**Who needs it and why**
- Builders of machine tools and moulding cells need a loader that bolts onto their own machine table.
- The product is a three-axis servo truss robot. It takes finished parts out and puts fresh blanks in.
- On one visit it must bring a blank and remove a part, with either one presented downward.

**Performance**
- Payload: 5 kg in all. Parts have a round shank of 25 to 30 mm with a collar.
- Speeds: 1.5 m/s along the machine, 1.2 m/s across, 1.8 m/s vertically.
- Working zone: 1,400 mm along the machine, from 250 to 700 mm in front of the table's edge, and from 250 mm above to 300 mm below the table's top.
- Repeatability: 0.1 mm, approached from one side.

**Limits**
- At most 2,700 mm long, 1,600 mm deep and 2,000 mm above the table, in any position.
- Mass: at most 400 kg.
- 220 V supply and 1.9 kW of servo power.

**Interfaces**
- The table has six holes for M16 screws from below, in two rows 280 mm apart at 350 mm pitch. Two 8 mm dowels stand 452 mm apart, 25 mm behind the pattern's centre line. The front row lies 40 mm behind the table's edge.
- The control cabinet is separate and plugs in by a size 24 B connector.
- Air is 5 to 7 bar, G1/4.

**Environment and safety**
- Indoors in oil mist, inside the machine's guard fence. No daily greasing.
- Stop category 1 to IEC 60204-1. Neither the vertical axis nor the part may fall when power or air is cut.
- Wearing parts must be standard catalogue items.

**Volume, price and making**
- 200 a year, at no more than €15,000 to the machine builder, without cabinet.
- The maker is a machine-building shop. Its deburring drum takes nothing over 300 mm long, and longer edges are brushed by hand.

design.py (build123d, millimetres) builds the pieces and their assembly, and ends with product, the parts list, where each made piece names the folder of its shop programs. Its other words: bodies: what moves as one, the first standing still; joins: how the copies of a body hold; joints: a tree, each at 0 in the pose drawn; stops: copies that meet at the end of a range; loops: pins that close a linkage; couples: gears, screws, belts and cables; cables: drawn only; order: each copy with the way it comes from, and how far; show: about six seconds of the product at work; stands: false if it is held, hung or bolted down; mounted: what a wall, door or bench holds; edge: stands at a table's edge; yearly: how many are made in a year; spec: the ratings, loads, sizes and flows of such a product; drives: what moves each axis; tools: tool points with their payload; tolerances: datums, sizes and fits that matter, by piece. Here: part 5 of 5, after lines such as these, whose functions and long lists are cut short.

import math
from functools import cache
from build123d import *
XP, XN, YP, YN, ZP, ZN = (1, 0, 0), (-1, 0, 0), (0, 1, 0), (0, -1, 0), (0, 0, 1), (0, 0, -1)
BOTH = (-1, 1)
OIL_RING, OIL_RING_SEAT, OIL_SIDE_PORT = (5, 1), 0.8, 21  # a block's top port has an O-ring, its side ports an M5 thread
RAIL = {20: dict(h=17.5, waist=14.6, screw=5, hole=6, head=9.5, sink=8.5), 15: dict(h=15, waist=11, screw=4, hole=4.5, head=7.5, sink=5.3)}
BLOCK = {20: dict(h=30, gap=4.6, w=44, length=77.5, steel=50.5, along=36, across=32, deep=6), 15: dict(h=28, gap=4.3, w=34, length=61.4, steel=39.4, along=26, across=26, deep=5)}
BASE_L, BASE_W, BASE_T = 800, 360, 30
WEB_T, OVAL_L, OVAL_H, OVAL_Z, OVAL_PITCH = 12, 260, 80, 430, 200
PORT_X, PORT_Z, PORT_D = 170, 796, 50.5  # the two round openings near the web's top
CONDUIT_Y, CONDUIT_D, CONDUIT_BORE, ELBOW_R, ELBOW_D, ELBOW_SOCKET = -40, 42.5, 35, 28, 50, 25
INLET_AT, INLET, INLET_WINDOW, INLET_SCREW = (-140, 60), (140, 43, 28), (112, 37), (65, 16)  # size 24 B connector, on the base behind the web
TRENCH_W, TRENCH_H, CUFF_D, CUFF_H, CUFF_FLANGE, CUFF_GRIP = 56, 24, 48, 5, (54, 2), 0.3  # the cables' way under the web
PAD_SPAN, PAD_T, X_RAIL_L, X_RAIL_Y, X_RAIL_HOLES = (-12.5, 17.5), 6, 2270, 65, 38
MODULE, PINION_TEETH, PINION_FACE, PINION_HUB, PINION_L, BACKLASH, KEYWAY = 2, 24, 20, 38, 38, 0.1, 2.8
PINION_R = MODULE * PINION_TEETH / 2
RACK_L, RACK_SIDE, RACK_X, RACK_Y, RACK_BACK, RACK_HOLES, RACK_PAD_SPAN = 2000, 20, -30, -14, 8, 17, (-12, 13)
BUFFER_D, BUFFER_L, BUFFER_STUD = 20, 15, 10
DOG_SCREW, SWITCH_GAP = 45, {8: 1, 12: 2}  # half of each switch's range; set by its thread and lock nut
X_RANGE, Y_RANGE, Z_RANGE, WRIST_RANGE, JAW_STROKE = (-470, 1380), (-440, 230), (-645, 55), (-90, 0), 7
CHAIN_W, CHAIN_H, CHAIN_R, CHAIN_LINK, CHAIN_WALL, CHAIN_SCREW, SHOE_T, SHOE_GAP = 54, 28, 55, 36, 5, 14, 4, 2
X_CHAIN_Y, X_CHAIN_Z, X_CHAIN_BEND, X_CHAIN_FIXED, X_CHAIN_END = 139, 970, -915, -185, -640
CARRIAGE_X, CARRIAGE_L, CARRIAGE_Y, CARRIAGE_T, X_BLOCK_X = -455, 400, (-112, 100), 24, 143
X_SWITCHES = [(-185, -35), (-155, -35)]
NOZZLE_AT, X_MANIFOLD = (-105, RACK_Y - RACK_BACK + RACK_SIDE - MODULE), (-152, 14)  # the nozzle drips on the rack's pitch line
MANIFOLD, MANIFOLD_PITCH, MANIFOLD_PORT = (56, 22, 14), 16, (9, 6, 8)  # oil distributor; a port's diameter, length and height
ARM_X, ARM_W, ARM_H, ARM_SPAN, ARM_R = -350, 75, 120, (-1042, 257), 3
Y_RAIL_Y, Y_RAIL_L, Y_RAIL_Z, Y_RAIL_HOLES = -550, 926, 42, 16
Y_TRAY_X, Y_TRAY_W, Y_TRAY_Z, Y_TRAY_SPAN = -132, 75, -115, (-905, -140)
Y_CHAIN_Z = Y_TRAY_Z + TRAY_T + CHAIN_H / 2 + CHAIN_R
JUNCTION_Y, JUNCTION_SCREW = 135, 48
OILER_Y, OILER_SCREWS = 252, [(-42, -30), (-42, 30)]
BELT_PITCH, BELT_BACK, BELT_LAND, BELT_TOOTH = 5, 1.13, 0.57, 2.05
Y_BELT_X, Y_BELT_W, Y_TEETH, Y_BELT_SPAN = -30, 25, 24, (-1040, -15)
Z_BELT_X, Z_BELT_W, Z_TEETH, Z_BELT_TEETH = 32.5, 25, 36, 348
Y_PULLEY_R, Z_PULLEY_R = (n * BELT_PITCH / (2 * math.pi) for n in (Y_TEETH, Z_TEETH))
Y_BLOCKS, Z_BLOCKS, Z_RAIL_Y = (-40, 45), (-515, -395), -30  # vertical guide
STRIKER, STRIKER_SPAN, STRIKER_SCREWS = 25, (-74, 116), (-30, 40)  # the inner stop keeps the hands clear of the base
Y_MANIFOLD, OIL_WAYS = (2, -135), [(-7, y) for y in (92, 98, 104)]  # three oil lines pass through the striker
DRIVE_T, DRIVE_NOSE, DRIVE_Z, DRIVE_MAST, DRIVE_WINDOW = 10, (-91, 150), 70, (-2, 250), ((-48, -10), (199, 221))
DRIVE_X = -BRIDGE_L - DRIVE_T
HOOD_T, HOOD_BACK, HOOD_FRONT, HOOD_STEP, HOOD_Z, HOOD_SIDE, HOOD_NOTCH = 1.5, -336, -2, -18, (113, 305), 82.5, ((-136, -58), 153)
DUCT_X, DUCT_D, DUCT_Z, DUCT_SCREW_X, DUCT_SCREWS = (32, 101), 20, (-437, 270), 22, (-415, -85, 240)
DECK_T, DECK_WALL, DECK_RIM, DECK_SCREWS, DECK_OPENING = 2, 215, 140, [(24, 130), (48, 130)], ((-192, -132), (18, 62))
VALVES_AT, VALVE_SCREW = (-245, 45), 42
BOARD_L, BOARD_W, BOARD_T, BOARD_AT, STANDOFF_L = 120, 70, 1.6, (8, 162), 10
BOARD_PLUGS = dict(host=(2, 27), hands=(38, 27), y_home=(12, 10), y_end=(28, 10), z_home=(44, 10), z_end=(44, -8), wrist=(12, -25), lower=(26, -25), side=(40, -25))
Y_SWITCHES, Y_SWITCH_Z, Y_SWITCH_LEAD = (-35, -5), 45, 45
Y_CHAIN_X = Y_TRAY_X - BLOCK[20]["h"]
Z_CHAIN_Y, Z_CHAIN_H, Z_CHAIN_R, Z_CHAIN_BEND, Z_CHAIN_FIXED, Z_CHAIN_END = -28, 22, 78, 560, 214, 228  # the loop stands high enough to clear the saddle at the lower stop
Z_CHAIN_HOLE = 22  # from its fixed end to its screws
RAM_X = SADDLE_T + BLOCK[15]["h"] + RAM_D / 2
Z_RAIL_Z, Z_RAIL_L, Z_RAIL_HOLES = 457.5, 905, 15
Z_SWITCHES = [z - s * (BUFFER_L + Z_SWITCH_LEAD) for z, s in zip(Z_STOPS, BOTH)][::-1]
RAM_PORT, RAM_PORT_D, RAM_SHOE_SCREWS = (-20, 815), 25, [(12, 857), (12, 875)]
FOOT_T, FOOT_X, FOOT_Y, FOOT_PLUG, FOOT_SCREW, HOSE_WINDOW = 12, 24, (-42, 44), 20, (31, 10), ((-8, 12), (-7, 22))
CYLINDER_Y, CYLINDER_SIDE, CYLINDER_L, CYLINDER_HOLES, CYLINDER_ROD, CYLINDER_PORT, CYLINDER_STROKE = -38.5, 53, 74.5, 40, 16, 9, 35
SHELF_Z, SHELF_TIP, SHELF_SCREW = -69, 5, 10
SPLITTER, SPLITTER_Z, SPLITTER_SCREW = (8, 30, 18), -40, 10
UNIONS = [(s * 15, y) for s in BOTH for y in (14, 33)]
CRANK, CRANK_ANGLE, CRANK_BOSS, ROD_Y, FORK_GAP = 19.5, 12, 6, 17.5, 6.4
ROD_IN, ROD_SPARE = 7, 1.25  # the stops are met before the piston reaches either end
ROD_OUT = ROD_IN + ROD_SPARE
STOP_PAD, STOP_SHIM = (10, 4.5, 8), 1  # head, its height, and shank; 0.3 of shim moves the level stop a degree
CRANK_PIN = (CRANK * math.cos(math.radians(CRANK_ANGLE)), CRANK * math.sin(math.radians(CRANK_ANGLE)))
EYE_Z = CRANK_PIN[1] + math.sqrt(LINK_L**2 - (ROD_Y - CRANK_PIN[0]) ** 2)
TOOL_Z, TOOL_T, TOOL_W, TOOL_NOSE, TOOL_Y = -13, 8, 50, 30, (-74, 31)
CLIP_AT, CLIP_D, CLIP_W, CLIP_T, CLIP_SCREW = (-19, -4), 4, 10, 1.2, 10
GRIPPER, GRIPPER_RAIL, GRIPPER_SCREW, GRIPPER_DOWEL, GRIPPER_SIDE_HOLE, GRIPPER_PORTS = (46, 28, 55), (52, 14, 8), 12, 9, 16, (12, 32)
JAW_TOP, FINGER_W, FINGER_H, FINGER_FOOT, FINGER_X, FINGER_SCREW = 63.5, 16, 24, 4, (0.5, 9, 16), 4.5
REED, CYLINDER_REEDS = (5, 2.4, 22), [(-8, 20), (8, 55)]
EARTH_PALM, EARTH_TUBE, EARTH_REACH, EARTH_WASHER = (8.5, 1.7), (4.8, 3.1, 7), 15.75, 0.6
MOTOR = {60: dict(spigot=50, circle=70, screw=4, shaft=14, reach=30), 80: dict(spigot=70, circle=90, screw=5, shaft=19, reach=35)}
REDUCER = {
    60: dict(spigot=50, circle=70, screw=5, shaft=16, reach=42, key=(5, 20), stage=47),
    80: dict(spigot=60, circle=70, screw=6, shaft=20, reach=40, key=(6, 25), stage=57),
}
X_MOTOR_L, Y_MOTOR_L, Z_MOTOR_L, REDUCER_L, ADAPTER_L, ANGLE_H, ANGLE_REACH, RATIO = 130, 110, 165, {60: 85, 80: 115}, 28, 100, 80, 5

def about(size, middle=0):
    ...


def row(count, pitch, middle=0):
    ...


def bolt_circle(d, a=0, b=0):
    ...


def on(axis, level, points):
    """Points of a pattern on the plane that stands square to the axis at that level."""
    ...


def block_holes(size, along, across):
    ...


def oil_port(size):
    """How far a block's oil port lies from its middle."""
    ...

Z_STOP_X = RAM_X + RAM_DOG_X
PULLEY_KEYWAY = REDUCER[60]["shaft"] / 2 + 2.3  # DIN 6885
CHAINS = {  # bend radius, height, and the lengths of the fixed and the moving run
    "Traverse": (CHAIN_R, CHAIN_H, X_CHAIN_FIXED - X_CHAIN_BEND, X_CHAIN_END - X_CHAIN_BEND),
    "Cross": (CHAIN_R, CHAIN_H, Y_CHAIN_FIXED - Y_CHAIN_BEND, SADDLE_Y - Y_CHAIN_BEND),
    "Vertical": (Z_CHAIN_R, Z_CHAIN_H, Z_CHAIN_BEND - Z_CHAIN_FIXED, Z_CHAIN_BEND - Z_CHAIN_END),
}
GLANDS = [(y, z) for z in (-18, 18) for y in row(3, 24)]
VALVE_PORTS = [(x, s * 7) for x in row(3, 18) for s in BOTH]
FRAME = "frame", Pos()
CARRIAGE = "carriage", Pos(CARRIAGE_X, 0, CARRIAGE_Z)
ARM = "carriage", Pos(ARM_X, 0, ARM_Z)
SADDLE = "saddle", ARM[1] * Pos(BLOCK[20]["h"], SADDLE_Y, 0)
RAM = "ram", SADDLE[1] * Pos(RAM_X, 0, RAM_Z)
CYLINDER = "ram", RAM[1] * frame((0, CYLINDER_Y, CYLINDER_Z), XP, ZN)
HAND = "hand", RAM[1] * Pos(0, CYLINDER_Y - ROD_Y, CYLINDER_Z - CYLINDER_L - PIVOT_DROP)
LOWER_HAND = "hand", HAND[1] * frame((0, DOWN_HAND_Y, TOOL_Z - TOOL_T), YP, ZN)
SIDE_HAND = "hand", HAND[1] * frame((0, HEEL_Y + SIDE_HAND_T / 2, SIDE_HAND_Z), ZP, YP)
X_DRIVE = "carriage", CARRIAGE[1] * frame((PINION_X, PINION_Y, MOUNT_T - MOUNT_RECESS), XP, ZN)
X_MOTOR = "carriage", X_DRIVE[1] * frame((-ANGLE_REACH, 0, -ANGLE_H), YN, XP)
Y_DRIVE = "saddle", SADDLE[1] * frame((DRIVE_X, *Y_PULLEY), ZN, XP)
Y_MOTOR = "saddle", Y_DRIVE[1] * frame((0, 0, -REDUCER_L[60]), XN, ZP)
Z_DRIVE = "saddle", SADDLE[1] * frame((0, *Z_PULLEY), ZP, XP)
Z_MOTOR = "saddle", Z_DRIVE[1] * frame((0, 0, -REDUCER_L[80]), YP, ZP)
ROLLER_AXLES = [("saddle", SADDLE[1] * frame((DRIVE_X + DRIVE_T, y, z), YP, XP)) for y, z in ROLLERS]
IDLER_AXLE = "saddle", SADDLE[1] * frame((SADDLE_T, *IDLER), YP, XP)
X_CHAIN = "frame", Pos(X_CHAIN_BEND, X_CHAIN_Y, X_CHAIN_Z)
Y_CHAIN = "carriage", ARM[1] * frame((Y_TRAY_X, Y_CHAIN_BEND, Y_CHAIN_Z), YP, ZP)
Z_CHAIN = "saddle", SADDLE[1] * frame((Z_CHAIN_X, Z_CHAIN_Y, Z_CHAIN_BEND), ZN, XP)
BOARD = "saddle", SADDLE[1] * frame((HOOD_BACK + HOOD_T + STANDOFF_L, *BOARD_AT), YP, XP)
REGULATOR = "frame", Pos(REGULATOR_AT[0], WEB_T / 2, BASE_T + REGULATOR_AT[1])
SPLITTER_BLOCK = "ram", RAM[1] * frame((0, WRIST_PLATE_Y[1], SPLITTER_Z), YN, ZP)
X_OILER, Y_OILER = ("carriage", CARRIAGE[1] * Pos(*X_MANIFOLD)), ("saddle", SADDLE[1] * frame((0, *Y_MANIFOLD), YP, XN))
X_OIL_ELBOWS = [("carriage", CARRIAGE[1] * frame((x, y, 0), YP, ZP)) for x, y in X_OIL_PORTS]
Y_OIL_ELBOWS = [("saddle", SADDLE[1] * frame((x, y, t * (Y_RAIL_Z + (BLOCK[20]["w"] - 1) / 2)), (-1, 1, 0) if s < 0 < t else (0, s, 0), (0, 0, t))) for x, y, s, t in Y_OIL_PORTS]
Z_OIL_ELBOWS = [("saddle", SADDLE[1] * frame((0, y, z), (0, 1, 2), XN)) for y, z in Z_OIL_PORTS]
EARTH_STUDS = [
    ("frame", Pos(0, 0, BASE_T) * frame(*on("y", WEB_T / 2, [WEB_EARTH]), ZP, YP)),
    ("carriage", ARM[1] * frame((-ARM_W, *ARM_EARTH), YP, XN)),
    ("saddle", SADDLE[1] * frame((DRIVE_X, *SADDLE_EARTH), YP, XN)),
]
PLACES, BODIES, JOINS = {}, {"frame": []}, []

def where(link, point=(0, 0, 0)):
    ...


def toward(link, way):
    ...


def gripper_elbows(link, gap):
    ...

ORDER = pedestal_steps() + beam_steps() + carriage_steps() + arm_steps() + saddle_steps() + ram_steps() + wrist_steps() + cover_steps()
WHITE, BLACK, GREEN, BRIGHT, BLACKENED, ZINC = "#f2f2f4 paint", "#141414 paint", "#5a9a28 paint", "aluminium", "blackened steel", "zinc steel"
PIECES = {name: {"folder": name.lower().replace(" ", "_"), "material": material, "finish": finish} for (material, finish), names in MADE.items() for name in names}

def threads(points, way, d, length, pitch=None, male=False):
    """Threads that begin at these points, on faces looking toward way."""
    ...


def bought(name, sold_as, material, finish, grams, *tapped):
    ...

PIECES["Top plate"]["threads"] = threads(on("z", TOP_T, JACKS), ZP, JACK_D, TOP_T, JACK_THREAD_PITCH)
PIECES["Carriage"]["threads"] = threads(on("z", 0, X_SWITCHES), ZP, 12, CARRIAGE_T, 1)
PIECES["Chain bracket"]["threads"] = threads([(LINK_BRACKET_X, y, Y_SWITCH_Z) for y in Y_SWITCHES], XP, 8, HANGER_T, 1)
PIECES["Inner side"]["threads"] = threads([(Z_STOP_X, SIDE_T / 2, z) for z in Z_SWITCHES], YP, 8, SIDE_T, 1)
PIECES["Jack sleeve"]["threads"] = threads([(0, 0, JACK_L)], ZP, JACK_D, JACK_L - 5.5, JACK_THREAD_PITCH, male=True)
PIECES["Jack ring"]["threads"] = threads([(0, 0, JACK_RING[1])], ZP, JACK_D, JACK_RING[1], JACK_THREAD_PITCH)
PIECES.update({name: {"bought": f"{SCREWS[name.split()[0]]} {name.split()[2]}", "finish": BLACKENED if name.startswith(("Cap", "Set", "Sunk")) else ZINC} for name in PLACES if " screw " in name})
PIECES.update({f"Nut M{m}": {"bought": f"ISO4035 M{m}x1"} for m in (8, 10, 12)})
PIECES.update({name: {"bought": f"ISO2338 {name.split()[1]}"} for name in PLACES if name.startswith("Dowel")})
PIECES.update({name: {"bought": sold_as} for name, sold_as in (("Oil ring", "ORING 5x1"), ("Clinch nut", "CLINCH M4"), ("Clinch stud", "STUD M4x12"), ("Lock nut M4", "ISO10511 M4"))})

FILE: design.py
PIECES.update({f"Bearing {number} {ring} ring": {"bought": f"BEARING {number}"} for number in (6001, 6800) for ring in ("inner", "outer")})
PIECES["Standoff"] = {"bought": f"STANDOFF M3x{STANDOFF_L}"}
bought("Washer M5", "large or penny washer ISO7093 M5, 15 x 1, zinc steel", "steel", ZINC, 1.2)
bought("Serrated washer M5", "serrated lock washer DIN6798 A 5.3", "steel", ZINC, 0.2)
bought("Earth lug", "bare ring terminal 4 mm2, M5", "copper", "tin", 1.6)
bought("Link pin", "hardened dowel pin 5 m6 x 20, steel, ISO 8734", "steel", "steel", 3)
bought("Link bush", "plain composite bush 5 x 7 x 6, PTFE lined, runs dry", "bronze", "bronze", 0.8)
bought("Stop shim", "shim ring 5 x 10 x 1, steel, DIN 988", "steel", "steel", 0.5)
bought("Stop pad", "stop screw M5 x 8 with a urethane face", "rubber", "black rubber", 3, threads([(0, 0, 0)], ZP, 5, STOP_PAD[2], male=True))
bought("Cable clip", "nylon P-clip 4 mm, 10 wide, M4, black", "PA6", "#141414 plastic", 0.5)
bought("Deck grommet", "oblong rubber grommet 60 x 44, 2 mm panel", "rubber", "black rubber", 3)
bought("Ram bushing", "snap bushing for a 25 mm hole", "PA6", "#141414 plastic", 1)
bought("Sensor splitter", "moulded four-way sensor splitter, 24 V, M3 brass inserts", "PA6", "#141414 plastic", 8, threads([(0, s * SPLITTER_SCREW, 0) for s in BOTH], XN, 3, 5))
bought("Key 5x20", "parallel key DIN6885 A 5 x 5 x 20, steel C45", "steel", "steel", 3.7)
bought("Key 6x25", "parallel key DIN6885 A 6 x 6 x 25, steel C45", "steel", "steel", 6.7)
bought("Buffer", "rubber buffer 20 x 15 M6, one stud 10 mm", "rubber", "black rubber", 10, threads([(0, 0, 0)], ZP, 6, BUFFER_STUD, male=True))
bought("Rail plug", "hole plug C5 for a size 20 profile rail", "PA6", "#2f8f4a plastic", 0.2)
bought("Rail plug 15", "hole plug C4 for a size 15 profile rail", "PA6", "#2f8f4a plastic", 0.06)
bought("Port plug", "blanking plug for an 18 mm hole", "PA6", "#141414 plastic", 0.9)
for name, size, length, grams in (("Traverse", 20, X_RAIL_L, 5020), ("Cross", 20, Y_RAIL_L, 2050), ("Vertical", 15, Z_RAIL_L, 1310)):
    bought(f"{name} rail", f"profile rail {size}, {length} long", "steel", "chrome", grams)
for size, rating, grams in ((20, 17.8, 280), (15, 11.4, 165)):
    sold_as = f"profile rail carriage {size}, standard, {rating} kN"
    bought(f"Guide block {size}", sold_as, "steel", "steel", grams, threads(on("z", BLOCK[size]["h"], block_holes(size, 0, 0)), ZP, RAIL[size]["screw"], BLOCK[size]["deep"]))
    bought(f"Ball return {size}", sold_as, "acetal (POM)", "#1f5a34 plastic", size)
    bought(f"Wiper {size}", sold_as, "acetal (POM)", "#b3261e plastic", size / 2.5)
SIDE_PORTS = [threads([(oil_port(20), s * (BLOCK[20]["w"] - 1) / 2, OIL_SIDE_PORT)], (0, s, 0), 5, 7.5) for s in BOTH]
bought("Ball return 20 side", PIECES["Guide block 20"]["bought"], "acetal (POM)", "#1f5a34 plastic", 20, *SIDE_PORTS)
bought("Rack", f"gear rack module {MODULE}, {RACK_SIDE} x {RACK_SIDE} x {RACK_L}, C45, teeth induction hardened and ground", "steel", BLACKENED, 5400)
PINION_SCREW = threads([(PINION_HUB / 2, 0, (PINION_FACE + PINION_L) / 2)], XP, 5, (PINION_HUB - REDUCER[80]["shaft"]) / 2 - KEYWAY)
bought("Pinion", f"spur gear module {MODULE}, {PINION_TEETH} teeth, {PINION_FACE} wide, with hub, hardened teeth, bore {REDUCER[80]['shaft']} H7, keyway and M5 set screw hole", "steel", "steel", 337, PINION_SCREW)
for name, rotor, sold_as, grams in (
    ("Traverse", "Servo rotor 80", "AC servo motor 220 V 750 W, 3000 rpm, 2.39 N m, 80 flange, 17-bit absolute encoder", 2500),
    ("Cross", "Servo rotor 60", "AC servo motor 220 V 400 W, 3000 rpm, 1.27 N m, 60 flange, 17-bit absolute encoder", 1300),
    ("Vertical", "Brake servo rotor", "AC servo motor 220 V 750 W, 3000 rpm, 2.39 N m, 80 flange, 17-bit absolute encoder, 24 V brake 2.4 N m", 3200),
):
    bought(f"{name} servo", sold_as, "aluminium", "#1b1b1d paint", 0.75 * grams)
    bought(rotor, sold_as, "steel", "steel", 0.25 * grams)
for name, size, motor, grams in (("Traverse", 80, 80, 4200), ("Cross", 60, 60, 1400), ("Vertical", 60, 80, 1800)):
    sold_as = f"{'right-angle ' * (size == 80)}planetary reducer size {size}, ratio {RATIO}, input flange {motor}{', taper-roller output for 3 kN radial' * (size == 60)}"
    circle, m = bolt_circle(MOTOR[motor]["circle"], 0, -ANGLE_H * (size == 80)), MOTOR[motor]["screw"]
    flange = threads(on("x", -ANGLE_REACH, circle), XN, m, 12) if size == 80 else threads(on("z", -REDUCER_L[motor], circle), ZN, m, 12)
    bought(f"{name} reducer", sold_as, "aluminium", BRIGHT, 0.65 * grams, flange, threads(on("z", 0, bolt_circle(REDUCER[size]["circle"])), ZP, REDUCER[size]["screw"], 12))
    bought(f"{name} reducer shaft", sold_as, "steel", "steel", 0.22 * grams)
    bought(f"{name} reducer hub", sold_as, "steel", "steel", 2.5 * motor)
for name, teeth, width, grams in (("Cross", Y_TEETH, Y_BELT_W, 70), ("Vertical", Z_TEETH, Z_BELT_W, 170)):
    root = teeth * BELT_PITCH / (2 * math.pi) - 3
    bought(f"{name} pulley", f"timing pulley HTD 5M, {teeth} teeth, {width} mm belt, bore {REDUCER[60]['shaft']}, keyway", "aluminium", BRIGHT, grams, threads([(root, 0, 0)], XP, 4, root - PULLEY_KEYWAY))
for name, sold_as, grams in (("Cross belt", "25 wide, open, 1200 long", 100), ("Cross belt loop", "25 wide, open, 1200 long", 22), ("Vertical belt", f"{Z_BELT_W} wide, endless, {Z_BELT_TEETH * BELT_PITCH} long, {Z_BELT_TEETH} teeth", 170)):
    bought(name, f"timing belt round-tooth 5 mm, {sold_as}", "rubber", "black rubber", grams)
    PIECES[name]["flexible"] = True
for name, (radius, height, fixed, moving) in CHAINS.items():
    holes = [(fixed - (Z_CHAIN_HOLE if name == "Vertical" else CHAIN_SCREW), s * CHAIN_SCREW, -radius - height / 2) for s in BOTH]
    bought(f"{name} chain", f"energy chain {CHAIN_W} x {height}, bend radius {radius}, with its end brackets and their M4 brass inserts", "PA6", "#242428 plastic", round(0.5 * (fixed + moving + math.pi * radius)), threads(holes, ZN, 4, 4))
bought("Chain shoe", PIECES["Cross chain"]["bought"], "PA6", "#161618 plastic", 14, threads([(-CHAIN_LINK / 2, s * CHAIN_SCREW, 0) for s in BOTH], ZP, 4, SHOE_T))
bought("Chain angle", PIECES["Vertical chain"]["bought"], "steel", ZINC, 45)
bought("Conduit", "corrugated conduit AD42.5 with its M50 elbow", "PA6", "#141414 plastic", 220)
bought("Conduit elbow", "corrugated conduit AD42.5 with its M50 elbow", "PA6", "#141414 plastic", 80, threads([(0, WEB_T + 10, 0)], YP, 50, 10, 1.5, male=True))
bought("Nut M50", "lock nut M50 x 1.5", "PA6", "#141414 plastic", 8, threads([(0, 0, 6)], ZP, 50, 6, 1.5))
bought("Conduit clamp", "conduit clamp AD42.5", "PA6", "#141414 plastic", 45)
bought("Conduit cuff", "sealing cuff for corrugated conduit AD42.5", "rubber", "black rubber", 8)
bought("Base connector", "heavy-duty modular connector, size 24 B bulkhead housing, IP65: 12 x 16 A 400 V, 3 x 8 screened, 25 signal, earth", "aluminium", "#8a8d92 paint", 380)
bought("Filter regulator", "air service unit G1/4: filter regulator 0.5 to 8.5 bar, gauge, 24 V pressure switch, lockable 3/2 soft-start dump valve 24 V 2 W", "aluminium", BRIGHT, 520)
bought("Junction box", "junction box IP65 80 x 70 x 45 with terminals and six glands", "ABS", "#c9cacc plastic", 140)
bought("Lubricator", "central lubricator 0.25 l, 24 V 4 W, two outlets", "PC", "#d9d6c8 plastic", 260)
bought("Lubricator head", "central lubricator 0.25 l, 24 V 4 W, two outlets", "ABS", "#c0281e plastic", 240)
bought("Oil manifold", "oil metering manifold, six valves of 0.03 cm3 a stroke, 4 mm tube", "aluminium", BRIGHT, 70)
bought("Oil elbow M5", "one-touch miniature elbow M5 for 4 mm oil tube", "brass", "chrome", 6, threads([(0, 0, 0)], ZP, 5, 4, male=True))
bought("Oil nozzle", "barbed drip nozzle M5 for 4 mm oil tube", "brass", "brass", 2, threads([(0, 0, 0)], ZP, 5, 5, male=True))
bought("Valve island", "valve island, three 5/3 closed-centre double solenoid valves 24 V 1 W, 4 mm ports, silenced", "aluminium", BRIGHT, 330)
for m, length, grams in ((12, 70, 35), (8, 22, 6)):
    bought(f"Proximity switch M{m}", f"inductive proximity switch M{m} x 1, flush, {2 * SWITCH_GAP[m]} mm range, 24 V PNP", "brass", "chrome", grams, threads([(0, 0, length)], ZP, m, length, 1, male=True))
G18 = 9.73, 6, 0.907  # ISO 228 G1/8
bought("Air elbow M5", "one-touch miniature elbow M5 for 4 mm air tube", "brass", "#141414 plastic", 6, threads([(0, 0, 0)], ZP, 5, 4, male=True))
bought("Port elbow", "elbow speed controller G1/8 for 4 mm air tube", "brass", "#141414 plastic", 11, threads([(0, 0, 0)], ZP, *G18, male=True))
bought("Air union", "push-in bulkhead union M10 x 1, 4 mm tube, 10 bar", "brass", "chrome", 12, threads([(0, 0, 12)], ZP, 10, 12, 1, male=True))
AIR_CYLINDER, AIR_GRIPPER = f"compact air cylinder 40 x {CYLINDER_STROKE}, ACQ pattern, rod {CYLINDER_ROD}, inside thread M8, with two reed switches", "parallel gripper air cylinder, two pistons of 20 bore, 14 stroke, rack synchronised, with reed switch"
bought("Wrist cylinder", AIR_CYLINDER, "aluminium", BRIGHT, 340, threads([(0, -CYLINDER_SIDE / 2, z) for z in (CYLINDER_PORT, CYLINDER_L - CYLINDER_PORT)], YN, G18[0], 7.5, G18[2]))
bought("Piston rod", AIR_CYLINDER, "steel", "chrome", 95, threads([(0, 0, CYLINDER_L + ROD_OUT)], ZP, 8, 14))
bought("Cylinder switch", AIR_CYLINDER, "PA6", "#141414 plastic", 1)
bought("Gripper", AIR_GRIPPER, "aluminium", BRIGHT, 210, threads([(s * GRIPPER_SCREW, 0, 0) for s in BOTH], ZN, 5, 12), threads([(0, -GRIPPER[1] / 2, z) for z in GRIPPER_PORTS], YN, 5, 5))
bought("Gripper jaw", AIR_GRIPPER, "steel", "steel", 13, threads([(FINGER_SCREW, 0, JAW_TOP)], ZP, 3, 6))
bought("Gripper switch", AIR_GRIPPER, "PA6", "#141414 plastic", 1)


# ---------------------------------------------------------------- axes
def joint(name, kind, parent, child, link, point, way, span=None):
    return {"name": name, "type": kind, "on": parent, "moves": child, "at": where(link, point), "axis": toward(link, way), **({"range": list(span)} if span else {})}


def wheel(body, link, way=ZP):
    return joint(body, "hinge", link[0], body, link, (0, 0, 0), way)


JOINTS = [
    joint("traverse", "slide", "frame", "carriage", CARRIAGE, (0, 0, -CARRIAGE_T), XP, X_RANGE),
    joint("cross", "slide", "carriage", "saddle", SADDLE, (0, 0, 0), YP, Y_RANGE),
    joint("vertical", "slide", "saddle", "ram", SADDLE, (RAM_X, 0, sum(Z_BLOCKS) / 2), ZP, Z_RANGE),
    joint("wrist", "hinge", "ram", "hand", HAND, (0, 0, 0), XP, WRIST_RANGE),
    joint("links", "hinge", "hand", "links", HAND, (0, *CRANK_PIN), XP),
    joint("piston", "slide", "ram", "piston", CYLINDER, (0, 0, CYLINDER_L), ZP, (-ROD_SPARE, CYLINDER_STROKE - ROD_SPARE)),
    wheel("pinion", X_DRIVE), wheel("traverse rotor", X_MOTOR),
    wheel("cross pulley", Y_DRIVE), wheel("cross rotor", Y_MOTOR), wheel("outer roller", ROLLER_AXLES[0]), wheel("inner roller", ROLLER_AXLES[1]),
    wheel("vertical pulley", Z_DRIVE), wheel("vertical rotor", Z_MOTOR), wheel("idler", IDLER_AXLE),
]
for hand, link, span in (("lower", LOWER_HAND, (0, JAW_STROKE)), ("side", SIDE_HAND, (-JAW_STROKE, 0))):
    JOINTS += [joint(f"{hand} jaw {k}", "slide", "hand", f"{hand} jaw {k}", link, (0, 0, JAW_TOP), way, span) for k, way in ((1, XP), (2, XN))]

COUPLES = [
    {"follows": "pinion", "drive": "traverse", "ratio": math.degrees(1 / PINION_R), "between": ["Pinion-1", "Rack-1"]},
    {"follows": "cross pulley", "drive": "cross", "ratio": math.degrees(1 / Y_PULLEY_R), "between": ["Cross pulley-1", "Belt anchor-1"], "belt": "Cross belt loop-1"},
    {"follows": "outer roller", "drive": "cross", "between": ["Back roller-1", "Cross belt-1"], "friction": True},
    {"follows": "inner roller", "drive": "cross", "between": ["Back roller-2", "Cross belt-1"], "friction": True},
    {"follows": "vertical pulley", "drive": "vertical", "ratio": -math.degrees(1 / Z_PULLEY_R), "between": ["Vertical pulley-1", "Catch plate-1"], "belt": "Vertical belt-1"},
    {"follows": "idler", "drive": "vertical pulley", "between": ["Belt idler-1", "Vertical pulley-1"], "belt": "Vertical belt-1"},
    *[{"follows": f"{axis.lower()} rotor", "drive": output, "ratio": RATIO, "between": [f"{axis} reducer hub-1", f"{axis} reducer shaft-1"], "unit": True} for axis, output in (("Traverse", "pinion"), ("Cross", "cross pulley"), ("Vertical", "vertical pulley"))],
    *[{"follows": f"{hand} jaw 2", "drive": f"{hand} jaw 1", "ratio": 1, "between": [f"Gripper jaw-{k + 1}", f"Gripper jaw-{k}"], "unit": True} for hand, k in (("side", 1), ("lower", 3))],
]


# ---------------------------------------------------------------- cables, air and oil
def lead(link, *legs):
    return [[link[0], where(link, point), toward(link, Vector(way).normalized())] for point, way in legs]


def backward(points):
    return [[body, point, [-v for v in way]] for body, point, way in points[::-1]]


def in_chain(name, link, moves, lane, tier):
    radius, _, fixed, moving = CHAINS[name]
    r = radius - tier
    return lead(link, ((fixed, lane, -r), XN), ((0, lane, -r), XN), ((-r, lane, 0), ZP), ((0, lane, r), XP)) + lead((moves, link[1]), ((moving, lane, r), XP))


CONDUIT_ROWS = (  # each row's height and pitch in the trench, and its places in the conduit; the thick cables take the outside of both bends
    (8, 8.5, [(-8.5, -0.5), (-9, -9), (0, -13), (0, -4), (9, -9), (8.5, -0.5)]),
    (16, 7, [(-14.5, 3), (-7, 7), (-3, 11), (0, 4), (3, 11), (7, 7), (14.5, 3)]),
)


def in_conduit(k):
    """From the connector, through the trench and up the conduit."""
    level, lane, (a, b) = [(z, lane, place) for z, pitch, places in CONDUIT_ROWS for lane, place in zip(row(len(places), pitch), places)][k]
    x, y, z = a - PORT_X, CONDUIT_Y + b, BASE_T + PORT_Z
    trench = lead(FRAME, ((lane - PORT_X, INLET_AT[1] + 20 - level, BASE_T), ZN), ((lane - PORT_X, INLET_AT[1] - 12, level), YN), ((x, y + BASE_T + CUFF_H - level, level), YN))
    return trench + lead(FRAME, ((x, y, BASE_T + CUFF_H), ZP), ((x, y, z - ELBOW_R), ZP), ((x, CONDUIT_Y + ELBOW_R, z - b), YP), ((x, 25, z - b), YP))


def to_carriage(lane, tier):
    """From behind the web, through the traverse chain, and up beside the carriage."""
    y, z = X_CHAIN_Y + lane, X_CHAIN_Z - CHAIN_R + tier
    return lead(FRAME, ((tier - 95, y, z - 50), ZP), ((-145, y, z), XN)) + in_chain("Traverse", X_CHAIN, "carriage", lane, tier) + lead(CARRIAGE, ((tier - 145, y, 10), ZP))


def to_hood(lane, tier):
    """Under the traverse motor, along the arm's tray, through the cross chain and up through the deck."""
    x = Y_CHAIN_X - lane
    over = lead(CARRIAGE, ((-110 - lane, 80, 35 + tier), YN), ((-110 - lane, CARRIAGE_Y[0], 35 + tier), YN)) + lead(ARM, ((Y_TRAY_X - lane, -300, Y_CHAIN_Z - CHAIN_R + tier), YN))
    return over + in_chain("Cross", Y_CHAIN, "saddle", lane, tier) + lead(SADDLE, ((x, 40 - tier, 55), ZP), ((x, 40 - tier, HOOD_Z[0] + DECK_T), ZP))


def to_plug(name):
    """Over the valves and into one of the board's sockets."""
    x, y = BOARD_PLUGS[name]
    down = lead(SADDLE, ((-280, BOARD_AT[0] + x, 200), XN), ((-296, BOARD_AT[0] + x, 186), ZN)) if y < 20 else lead(SADDLE, ((-260, BOARD_AT[0] + x + 10, 204), XN))
    return down[: 1 if y > 0 else 2] + lead(BOARD, ((x, y, BOARD_T + 7), ZN))


def to_wrist(k):
    """From under the hood, through the vertical chain and down the ram."""
    lane, (a, b) = 5 * k - 15, (6 * f(math.pi * k / 3) * (k < 6) for f in (math.cos, math.sin))
    y, z = RAM_PORT
    start = lead(SADDLE, ((-130, Z_CHAIN_Y + lane, 205), XP), ((DRIVE_X + DRIVE_T, Z_CHAIN_Y + lane, 203), XP))
    return start + in_chain("Vertical", Z_CHAIN, "ram", lane, 0) + lead(RAM, ((19, y + a, z + b), XN), ((5 - b, y + a, z - 14), ZN), ((4.5 - b, 10 + a, 60), ZN), ((4.5 - b, 10 + a, -FOOT_T - 8), ZN))


def to_gland(k):
    y, z = GLANDS[k]
    return lead(ARM, ((-ARM_W - 55, JUNCTION_Y + y, z), XP))


def to_motor(link, size, along_motor, way):
    return lead(link, ((size / 2 + 14, 0, along_motor), way))


def to_earth(k):
    return lead(EARTH_STUDS[k], ((EARTH_REACH, 0, EARTH_WASHER + EARTH_TUBE[0] / 2), XN))


def from_manifold(link, k, side):
    return lead(link, ((row(3, MANIFOLD_PITCH)[k], side * (MANIFOLD[1] / 2 + MANIFOLD_PORT[1]), MANIFOLD_PORT[2]), (0, side, 0)))


def to_manifold(link):
    return lead(link, ((MANIFOLD[0] / 2 + MANIFOLD_PORT[1], 0, MANIFOLD_PORT[2]), XN))


def to_elbow(link):
    return lead(link, ((18.5, 0, 11.5), XN))


def cable(d, finish, *stretches):
    return {"d": d, "finish": finish, "through": sum(stretches, [])}


# Supply rails, all from the cabinet, which holds the servo drives and the stop circuit and is left out; each has its breaker or fuse there.
# They enter by the base connector: 12 motor contacts, 24 for the encoders and the brake, 25 for the control, and its earth.
#   220 V servo power: one drive a motor, 4 x 0.75 mm2 each; 750 W takes 4 A (12 A peak for 3 s), 400 W takes 2.6 A (7.8 A).
#       The stop button and the limit switches brake the traverse at peak force, the cross slide at 15 m/s2 and the vertical one at 9 m/s2
#       at most (stop category 1); then the contactor and the brake's relay drop,
#       and the drives short the motors' windings.
#   5 V, 0.2 A an encoder: from its drive, in the motor's screened encoder cable.
#   24 V, 0.5 A for the vertical brake: from the drive's brake relay, in a cable of its own.
#   24 V, 2 A control: by the control cable, 20 x 0.14 mm2, to the junction box (two traverse switches, lubricator 0.2 A), and on to the IO board
#       (two cross and two vertical switches, four reed switches, six valve coils of 42 mA with their flyback diodes).
#       The air unit's pressure switch and its dump valve have a lead each.
#   Protective earth: a 4 mm2 wire to each of the three studs, and a core of each power cable to its motor's case.
#   Air, 5 to 7 bar: G1/4 inlet, filter regulator, dump valve, 8 mm feed to the valves, 4 mm lines to the wrist cylinder and the grippers.
#       The stop relay also drops the valve commands and the dump valve: the feed is vented, and the closed centres hold wrist and jaws where they are.
#       Each port of the wrist cylinder has a meter-out throttle.
#   Oil: one outlet of the lubricator feeds the carriage's manifold (four blocks, the rack, one valve plugged), the other the saddle's (six blocks).
POWER, SIGNAL, RED_AIR, BLACK_AIR, OIL = "#202020 rubber", "#3a3a3e rubber", "#c42818 plastic", "#141414 plastic", "#d9d6c8 plastic"
EARTH = "green-yellow plastic"

CABLES = [
    cable(7.5, POWER, in_conduit(1), to_carriage(-17, -5), lead(CARRIAGE, ((-145, 122, 70), ZP)), to_motor(X_MOTOR, 80, -28, XN)),
    cable(6, SIGNAL, in_conduit(0), to_carriage(-17.5, 5), lead(CARRIAGE, ((-190, 124, 80), (-2, 0, 1))), to_motor(X_MOTOR, 80, 12 - X_MOTOR_L, XN)),
    cable(7.5, POWER, in_conduit(2), to_carriage(-8.5, -5), to_hood(15, -5), lead(SADDLE, ((-152, 8, 184), (0, -1, 0.4))), lead(Y_MOTOR, ((38, 0, -17), ZN))),
    cable(6, SIGNAL, in_conduit(5), to_carriage(-10.5, 5), to_hood(16, 5), lead(SADDLE, ((-205, 10, 187), XN), ((-245, 5, 187), XN)), lead(Y_MOTOR, ((38, -8, 12 - Y_MOTOR_L), YP))),
    cable(7.5, POWER, in_conduit(4), to_carriage(0, -5), to_hood(-5, -5), lead(SADDLE, ((-150, 10, 188), (0, -1, 1))), lead(Z_MOTOR, ((48, 9, -28), YN))),
    cable(6, SIGNAL, in_conduit(9), to_carriage(-3.5, 5), to_hood(8, 5), lead(SADDLE, ((-190, 0, 195), (-2, -1, 1)), ((-240, -18, 218), (-3, 0, 1))), lead(Z_MOTOR, ((48, 8, 12 - Z_MOTOR_L), YN))),
    cable(5, POWER, in_conduit(7), to_carriage(3.5, 5), to_hood(-8, 5), lead(SADDLE, ((-140, 8, 190), (0, -1, 1))), lead(Z_MOTOR, ((48, 9, -20), YN))),
    cable(8, SIGNAL, in_conduit(3), to_carriage(8.5, -5), to_gland(2)),
    cable(8, SIGNAL, backward(to_gland(0)), lead(CARRIAGE, ((-75, 105, 55), (-2, -1, -1))), to_hood(5, -5), lead(SADDLE, ((-200, 30, 200), XN)), to_plug("host")),
    cable(3, SIGNAL, in_conduit(10), lead(REGULATOR, ((10, 75, 70), ZN), ((10, 62, 25), (0, -1, -2)), ((10, 55, 15), (0, -1, -2)))),
    cable(3, SIGNAL, in_conduit(8), lead(REGULATOR, ((-15, 55, 90), (-1, 0, -1)), ((-35, 26, 52), ZN))),
    cable(8, BLACK_AIR, lead(REGULATOR, ((-35, 44, 5), YP), ((30, 125, 50), (2, 0.3, 1))), to_carriage(17, -5), to_hood(-15, -5)[:-1], lead(SADDLE, ((-147, 45, 95), ZP), ((-177, 45, 125), XN), ((VALVES_AT[0] + 33, VALVES_AT[1], 125), XN))),
    cable(3, SIGNAL, lead(ARM, ((-ARM_W - 66, OILER_Y, 94), XN), ((-ARM_W - 95, OILER_Y - 45, 50), (0, -2, -1))), to_gland(5)),
    cable(4, SIGNAL, backward(to_plug("hands")), lead(SADDLE, ((-190, 10, 204), (2, -1, 0))), to_wrist(6), lead(SPLITTER_BLOCK, ((SPLITTER[0], 0, 0), XN))),
    cable(4, EARTH, in_conduit(12), lead(FRAME, ((-128, 48, 835), XP)), to_earth(0)),
    cable(4, EARTH, in_conduit(11), to_carriage(17.5, 5), lead(ARM, ((-ARM_W - 110, 172, 45), XP), ((-ARM_W - 25, 175, 45), XP)), to_earth(1)),
    cable(4, EARTH, in_conduit(6), to_carriage(10.5, 5), to_hood(0, 5), lead(SADDLE, ((-140, 62, 158), XP), ((-105, 70, 158), XP)), to_earth(2)),
]
for k, (x, y) in enumerate(X_SWITCHES):
    CABLES.append(cable(3, SIGNAL, lead(CARRIAGE, ((x, y, 20), ZP), ((x, y + 28, 46), YP), ((x + 20, 85, 46), YP)), to_gland(4 - k)))
for k, (y, name) in enumerate(zip(Y_SWITCHES, ("y_home", "y_end"))):
    x = -150 - 8 * k
    CABLES.append(cable(3, SIGNAL, lead(SADDLE, ((-136, y, Y_SWITCH_Z), XN), ((x, y, 65), ZP), ((x, 25, 108), ZP), ((x, 25, 150), ZP), ((-205, 30, 200), XN)), to_plug(name)))
for k, (z, name) in enumerate(zip(Z_SWITCHES, ("z_home", "z_end"))):
    x, top = Z_STOP_X + 12 * k, DUCT_Z[1] + 6 + 4 * k
    CABLES.append(cable(3, SIGNAL, lead(SADDLE, ((Z_STOP_X, 80, z + 4), ZP), ((x, 80, z + 40), ZP), *[((x, 80, top - 22), ZP)] * k, ((34, 77, top), XN), ((-150, 76, top), XN), ((-250, 76, 208), (-2, 0, -1))), to_plug(name)))
for k, name in enumerate(("wrist", "lower", "side")):
    CABLES.append(cable(3, SIGNAL, lead(SADDLE, ((VALVES_AT[0] - 26, VALVES_AT[1] - 20 + 12 * k, 142), XN)), to_plug(name)[-1:]))
OUTLETS = [lead(ARM, ((-ARM_W - 44 + 18 * k, OILER_Y - 27, 97), YN)) + lead(CARRIAGE, ((-80 + 8 * k, 180, 140), (-1, -1, -1))) for k in range(2)]
WAYS = [lead(SADDLE, ((x, y, -STRIKER), ZP), ((x, y, 2 * STRIKER), ZP)) for x, y in OIL_WAYS]
CABLES += [cable(4, OIL, *stretches) for stretches in (
    (OUTLETS[0], lead(CARRIAGE, ((-98, 135, 70), ZN), ((-98, 100, 18), YN), ((-98, 34, 10), YN)), to_manifold(X_OILER)),
    (from_manifold(X_OILER, 2, -1), lead(CARRIAGE, ((-122, -17, 18), (2, 0, 1)), ((NOZZLE_AT[0] - 8, NOZZLE_AT[1] - 4, 24), (2, 1, 0)), ((*NOZZLE_AT, 9), ZN))),
    (from_manifold(X_OILER, 1, -1), lead(CARRIAGE, ((-134, -22, 10), (2, -1, 0))), to_elbow(X_OIL_ELBOWS[0])),
    (from_manifold(X_OILER, 2, 1), lead(CARRIAGE, ((-138, 86, 10), YP), ((-125, 99, 11.5), XP)), to_elbow(X_OIL_ELBOWS[1])),
    (from_manifold(X_OILER, 0, 1), lead(CARRIAGE, ((-168, 80, 8), YP), ((-140, 111, 8), XP), ((100, 111, 11.5), XP), ((124, 88, 11.5), YN), ((124, 10, 11.5), YN)), to_elbow(X_OIL_ELBOWS[2])),
    (from_manifold(X_OILER, 1, 1), lead(CARRIAGE, ((-152, 85, 8), YP), ((-130, 106, 8), XP), ((97, 106, 11.5), XP)), to_elbow(X_OIL_ELBOWS[3])),
    (OUTLETS[1], lead(CARRIAGE, ((-90, 125, 70), (0, -1, -2))), to_hood(-16, 5)[:-2], lead(SADDLE, ((-130, 104, 60), ZP), ((-100, 104, 88), XP), ((-35, 104, 88), XP)), backward(WAYS[2]), lead(SADDLE, ((-8, 104, -100), ZN), ((-8, 70, Y_MANIFOLD[1]), YN)), to_manifold(Y_OILER)),
    (from_manifold(Y_OILER, 0, -1), lead(SADDLE, ((-9, -30, -102), YN), ((-9, -44, -88), ZP)), to_elbow(Y_OIL_ELBOWS[0])),
    (from_manifold(Y_OILER, 1, -1), lead(SADDLE, ((-8, 25, -96), YP), ((-8, 65, -96), YP)), WAYS[0], lead(SADDLE, ((-24, 65, 75), YN), ((-26, 22, 75), YN)), to_elbow(Y_OIL_ELBOWS[1])),
    (from_manifold(Y_OILER, 2, -1), lead(SADDLE, ((-14, 35, -103), YP), ((-14, 49, -89), ZP)), to_elbow(Y_OIL_ELBOWS[2])),
    (from_manifold(Y_OILER, 2, 1), lead(SADDLE, ((-14, 45, -176), YP), ((-14, 98, -125), ZP)), WAYS[1], lead(SADDLE, ((-9, 73, 75), YN)), to_elbow(Y_OIL_ELBOWS[3])),
    (from_manifold(Y_OILER, 1, 1), lead(SADDLE, ((-8, 2, -400), ZN)), to_elbow(Z_OIL_ELBOWS[0])),
    (from_manifold(Y_OILER, 0, 1), lead(SADDLE, ((-8, -14, -300), ZN)), to_elbow(Z_OIL_ELBOWS[1])),
)]
CYLINDER_ENDS = [lead(CYLINDER, ((0, -CYLINDER_SIDE / 2 - 11.5, z - 18.5), ZP)) for z in (CYLINDER_L - CYLINDER_PORT, CYLINDER_PORT)]
CYLINDER_ENDS[0] = lead(RAM, ((2, 10, -40), ZN)) + CYLINDER_ENDS[0]
UNION_ENDS = [lead(RAM, ((x, y, SHELF_Z + 13), ZN)) for x, y in UNIONS]
for k, end in zip((5, 3, 4, 2, 0, 1), CYLINDER_ENDS + UNION_ENDS):
    x, y = VALVE_PORTS[k]
    down = to_wrist(k)[:-1] if end is CYLINDER_ENDS[1] else to_wrist(k)
    CABLES.append(cable(4, RED_AIR, lead(SADDLE, ((VALVES_AT[0] + x, VALVES_AT[1] + y, HOOD_Z[0] + DECK_T + 50), ZP), ((-185, 5 + 3 * k, 205), (2, -1, 0))), down, end))
for k, ((x, y), elbow) in enumerate(zip(UNIONS, gripper_elbows(LOWER_HAND, 0) + gripper_elbows(SIDE_HAND, JAW_STROKE))):
    sweep = lead(RAM, ((x, y, SHELF_Z - 17), ZN), ((-33 - 4 * (k % 2), 0, -120 - 3 * k), (-0.3, -2, -0.6)))
    over = lead(HAND, [((-34, -30, 2), YN), ((-37, -12, -2), (0, -1, -2)), ((-36, 14, -6), ZN), ((-36, 20, -6), ZN)][k])
    CABLES.append(cable(4, BLACK_AIR, sweep, over, to_elbow(elbow)))
SPLITTER_OUT = [lead(SPLITTER_BLOCK, ((SPLITTER[0] / 2, -SPLITTER[1] / 2, z), YN)) + lead(RAM, ((-32, 22, SPLITTER_Z + z - 3), YN), ((-34, -2, SPLITTER_Z + z - 12), (-1, -1, -2))) for z in row(4, 4)]
for start, (y, z) in zip(SPLITTER_OUT[:1:-1], CYLINDER_REEDS):
    CABLES.append(cable(2, SIGNAL, start, lead(CYLINDER, ((-CYLINDER_SIDE / 2 - 6, y, z + 22), ZN), ((-CYLINDER_SIDE / 2 - 1, y, z + 11), (0.4, 0, -1)))))
for start, link, s in zip(SPLITTER_OUT, (LOWER_HAND, SIDE_HAND), BOTH):
    clip = [((CLIP_AT[0] + s, CLIP_AT[1] + s * y, TOOL_Z - TOOL_T - CLIP_T - CLIP_D / 2), (0, s, 0)) for y in about(CLIP_W)]
    way = lead(HAND, ((-36, -14 * s, -8), ZN), *clip, ((-26, 16 * s, -34), (0, s, -1)))
    CABLES.append(cable(2, SIGNAL, start, lead(RAM, ((-38, -30, -125), (0, -1, -1))), way, lead(link, ((-7 * s, -GRIPPER[1] / 2 - 1, 9), (0, 1, 1)))))

product = {
    "name": "Three-axis servo truss robot",
    "yearly": 200,
    "pieces": PIECES,
    "bodies": BODIES,
    "joins": JOINS,
    "joints": JOINTS,
    "loops": [{"between": ["links", "piston"], "at": where(HAND, (0, ROD_Y, EYE_Z)), "axis": list(XP)}],
    "couples": COUPLES,
    "tolerances": {"together": [["Carriage", "Arm seat"], ["Arm seat", "Cross arm"]]},
    "stops": [
        {"joint": "traverse", "at": X_RANGE[0], "between": ["Carriage-1", "Buffer-1"]}, {"joint": "traverse", "at": X_RANGE[1], "between": ["Carriage-1", "Buffer-3"]},
        {"joint": "cross", "at": Y_RANGE[0], "between": ["Striker-1", "Buffer-8"]}, {"joint": "cross", "at": Y_RANGE[1], "between": ["Striker-1", "Buffer-5"]},
        {"joint": "vertical", "at": Z_RANGE[0], "between": ["Ram dog-1", "Buffer-6"]}, {"joint": "vertical", "at": Z_RANGE[1], "between": ["Ram dog-1", "Buffer-7"]},
        {"joint": "wrist", "at": WRIST_RANGE[0], "between": ["Tool plate-1", "Stop pad-3"]}, {"joint": "wrist", "at": WRIST_RANGE[1], "between": ["Tool plate-1", "Stop pad-1"]},
    ],
    # Slides: motor torque x 5 x 0.9 over the wheel's radius, three times that at the peak; they move 77, 38 and 12 kg with the payload.
    # The switches trip 110, 45 and 25 mm before the buffers. The traverse then brakes at peak force; the cross and vertical slides
    # reach their switches at 0.9 and 0.5 m/s at most, and brake at no more than 15 and 9 m/s2.
    # Wrist and jaws: at 5 bar, and at 7 bar; a hand's force is that of both jaws. The wrist gives its least in mid-swing,
    # and is held on its stops by 10 N m level and 18 N m turned: with 5 kg in the side gripper the controller lifts at 9 m/s2 at most,
    # with no cross move, and the ram rests while the wrist swings.
    "drives": [
        {"joint": "traverse", "by": ["Traverse servo-1", "Servo rotor 80-1"], "rated": 445, "peak": 1340, "speed": 1500},
        {"joint": "cross", "by": ["Cross servo-1", "Servo rotor 60-1"], "rated": 295, "peak": 890, "speed": 1200},
        {"joint": "vertical", "by": ["Vertical servo-1", "Brake servo rotor-1"], "rated": 375, "peak": 1120, "speed": 1800, "brake": True},
        {"joint": "wrist", "by": ["Wrist cylinder-1", "Piston rod-1"], "rated": 7.5, "peak": 10.5, "speed": 225},
        {"joint": "side jaw 1", "by": ["Gripper-1", "Gripper jaw-1"], "rated": 250, "peak": 350, "speed": 50},
        {"joint": "lower jaw 1", "by": ["Gripper-2", "Gripper jaw-3"], "rated": 250, "peak": 350, "speed": 50},
    ],
    # The serrated fingers take round blanks 23 to 32 across; a collar on the blank hooks in their recess.
    "tools": [{"on": "Gripper-2", "at": where(LOWER_HAND, (0, 0, JAW_TOP + FINGER_H / 2)), "payload_kg": 5}],
    "cables": CABLES,
    # Screws on the moving links, set screws and the rod's stud go in with medium threadlocker.
    "order": ORDER,
    "show": [
        {"move": {"cross": -300, "lower jaw 1": JAW_STROKE}, "seconds": 0.5},
        {"move": {"vertical": -560}, "seconds": 0.7},
        {"move": {"lower jaw 1": 0}, "seconds": 0.25},
        {"move": {"vertical": 0}, "seconds": 0.7},
        {"move": {"traverse": 1250, "cross": 100}, "seconds": 1.3},
        {"move": {"vertical": -300}, "seconds": 0.5},
        {"move": {"wrist": -90}, "seconds": 0.6},
        {"move": {"side jaw 1": -JAW_STROKE}, "seconds": 0.25},
        {"move": {"wrist": 0}, "seconds": 0.6},
        {"move": {"vertical": 0}, "seconds": 0.5},
        {"move": {"traverse": 0, "cross": 0, "side jaw 1": 0}, "seconds": 1.3},
    ],
    # It is bolted to its host's table, and works inside the host's guard fence.
    "stands": False,
    "mounted": ["Base plate-1"],
    "edge": [0, -1, BASE_W / 2],
    "spec": {"grams": 320000, "volts": 220, "watts": 1900},
}
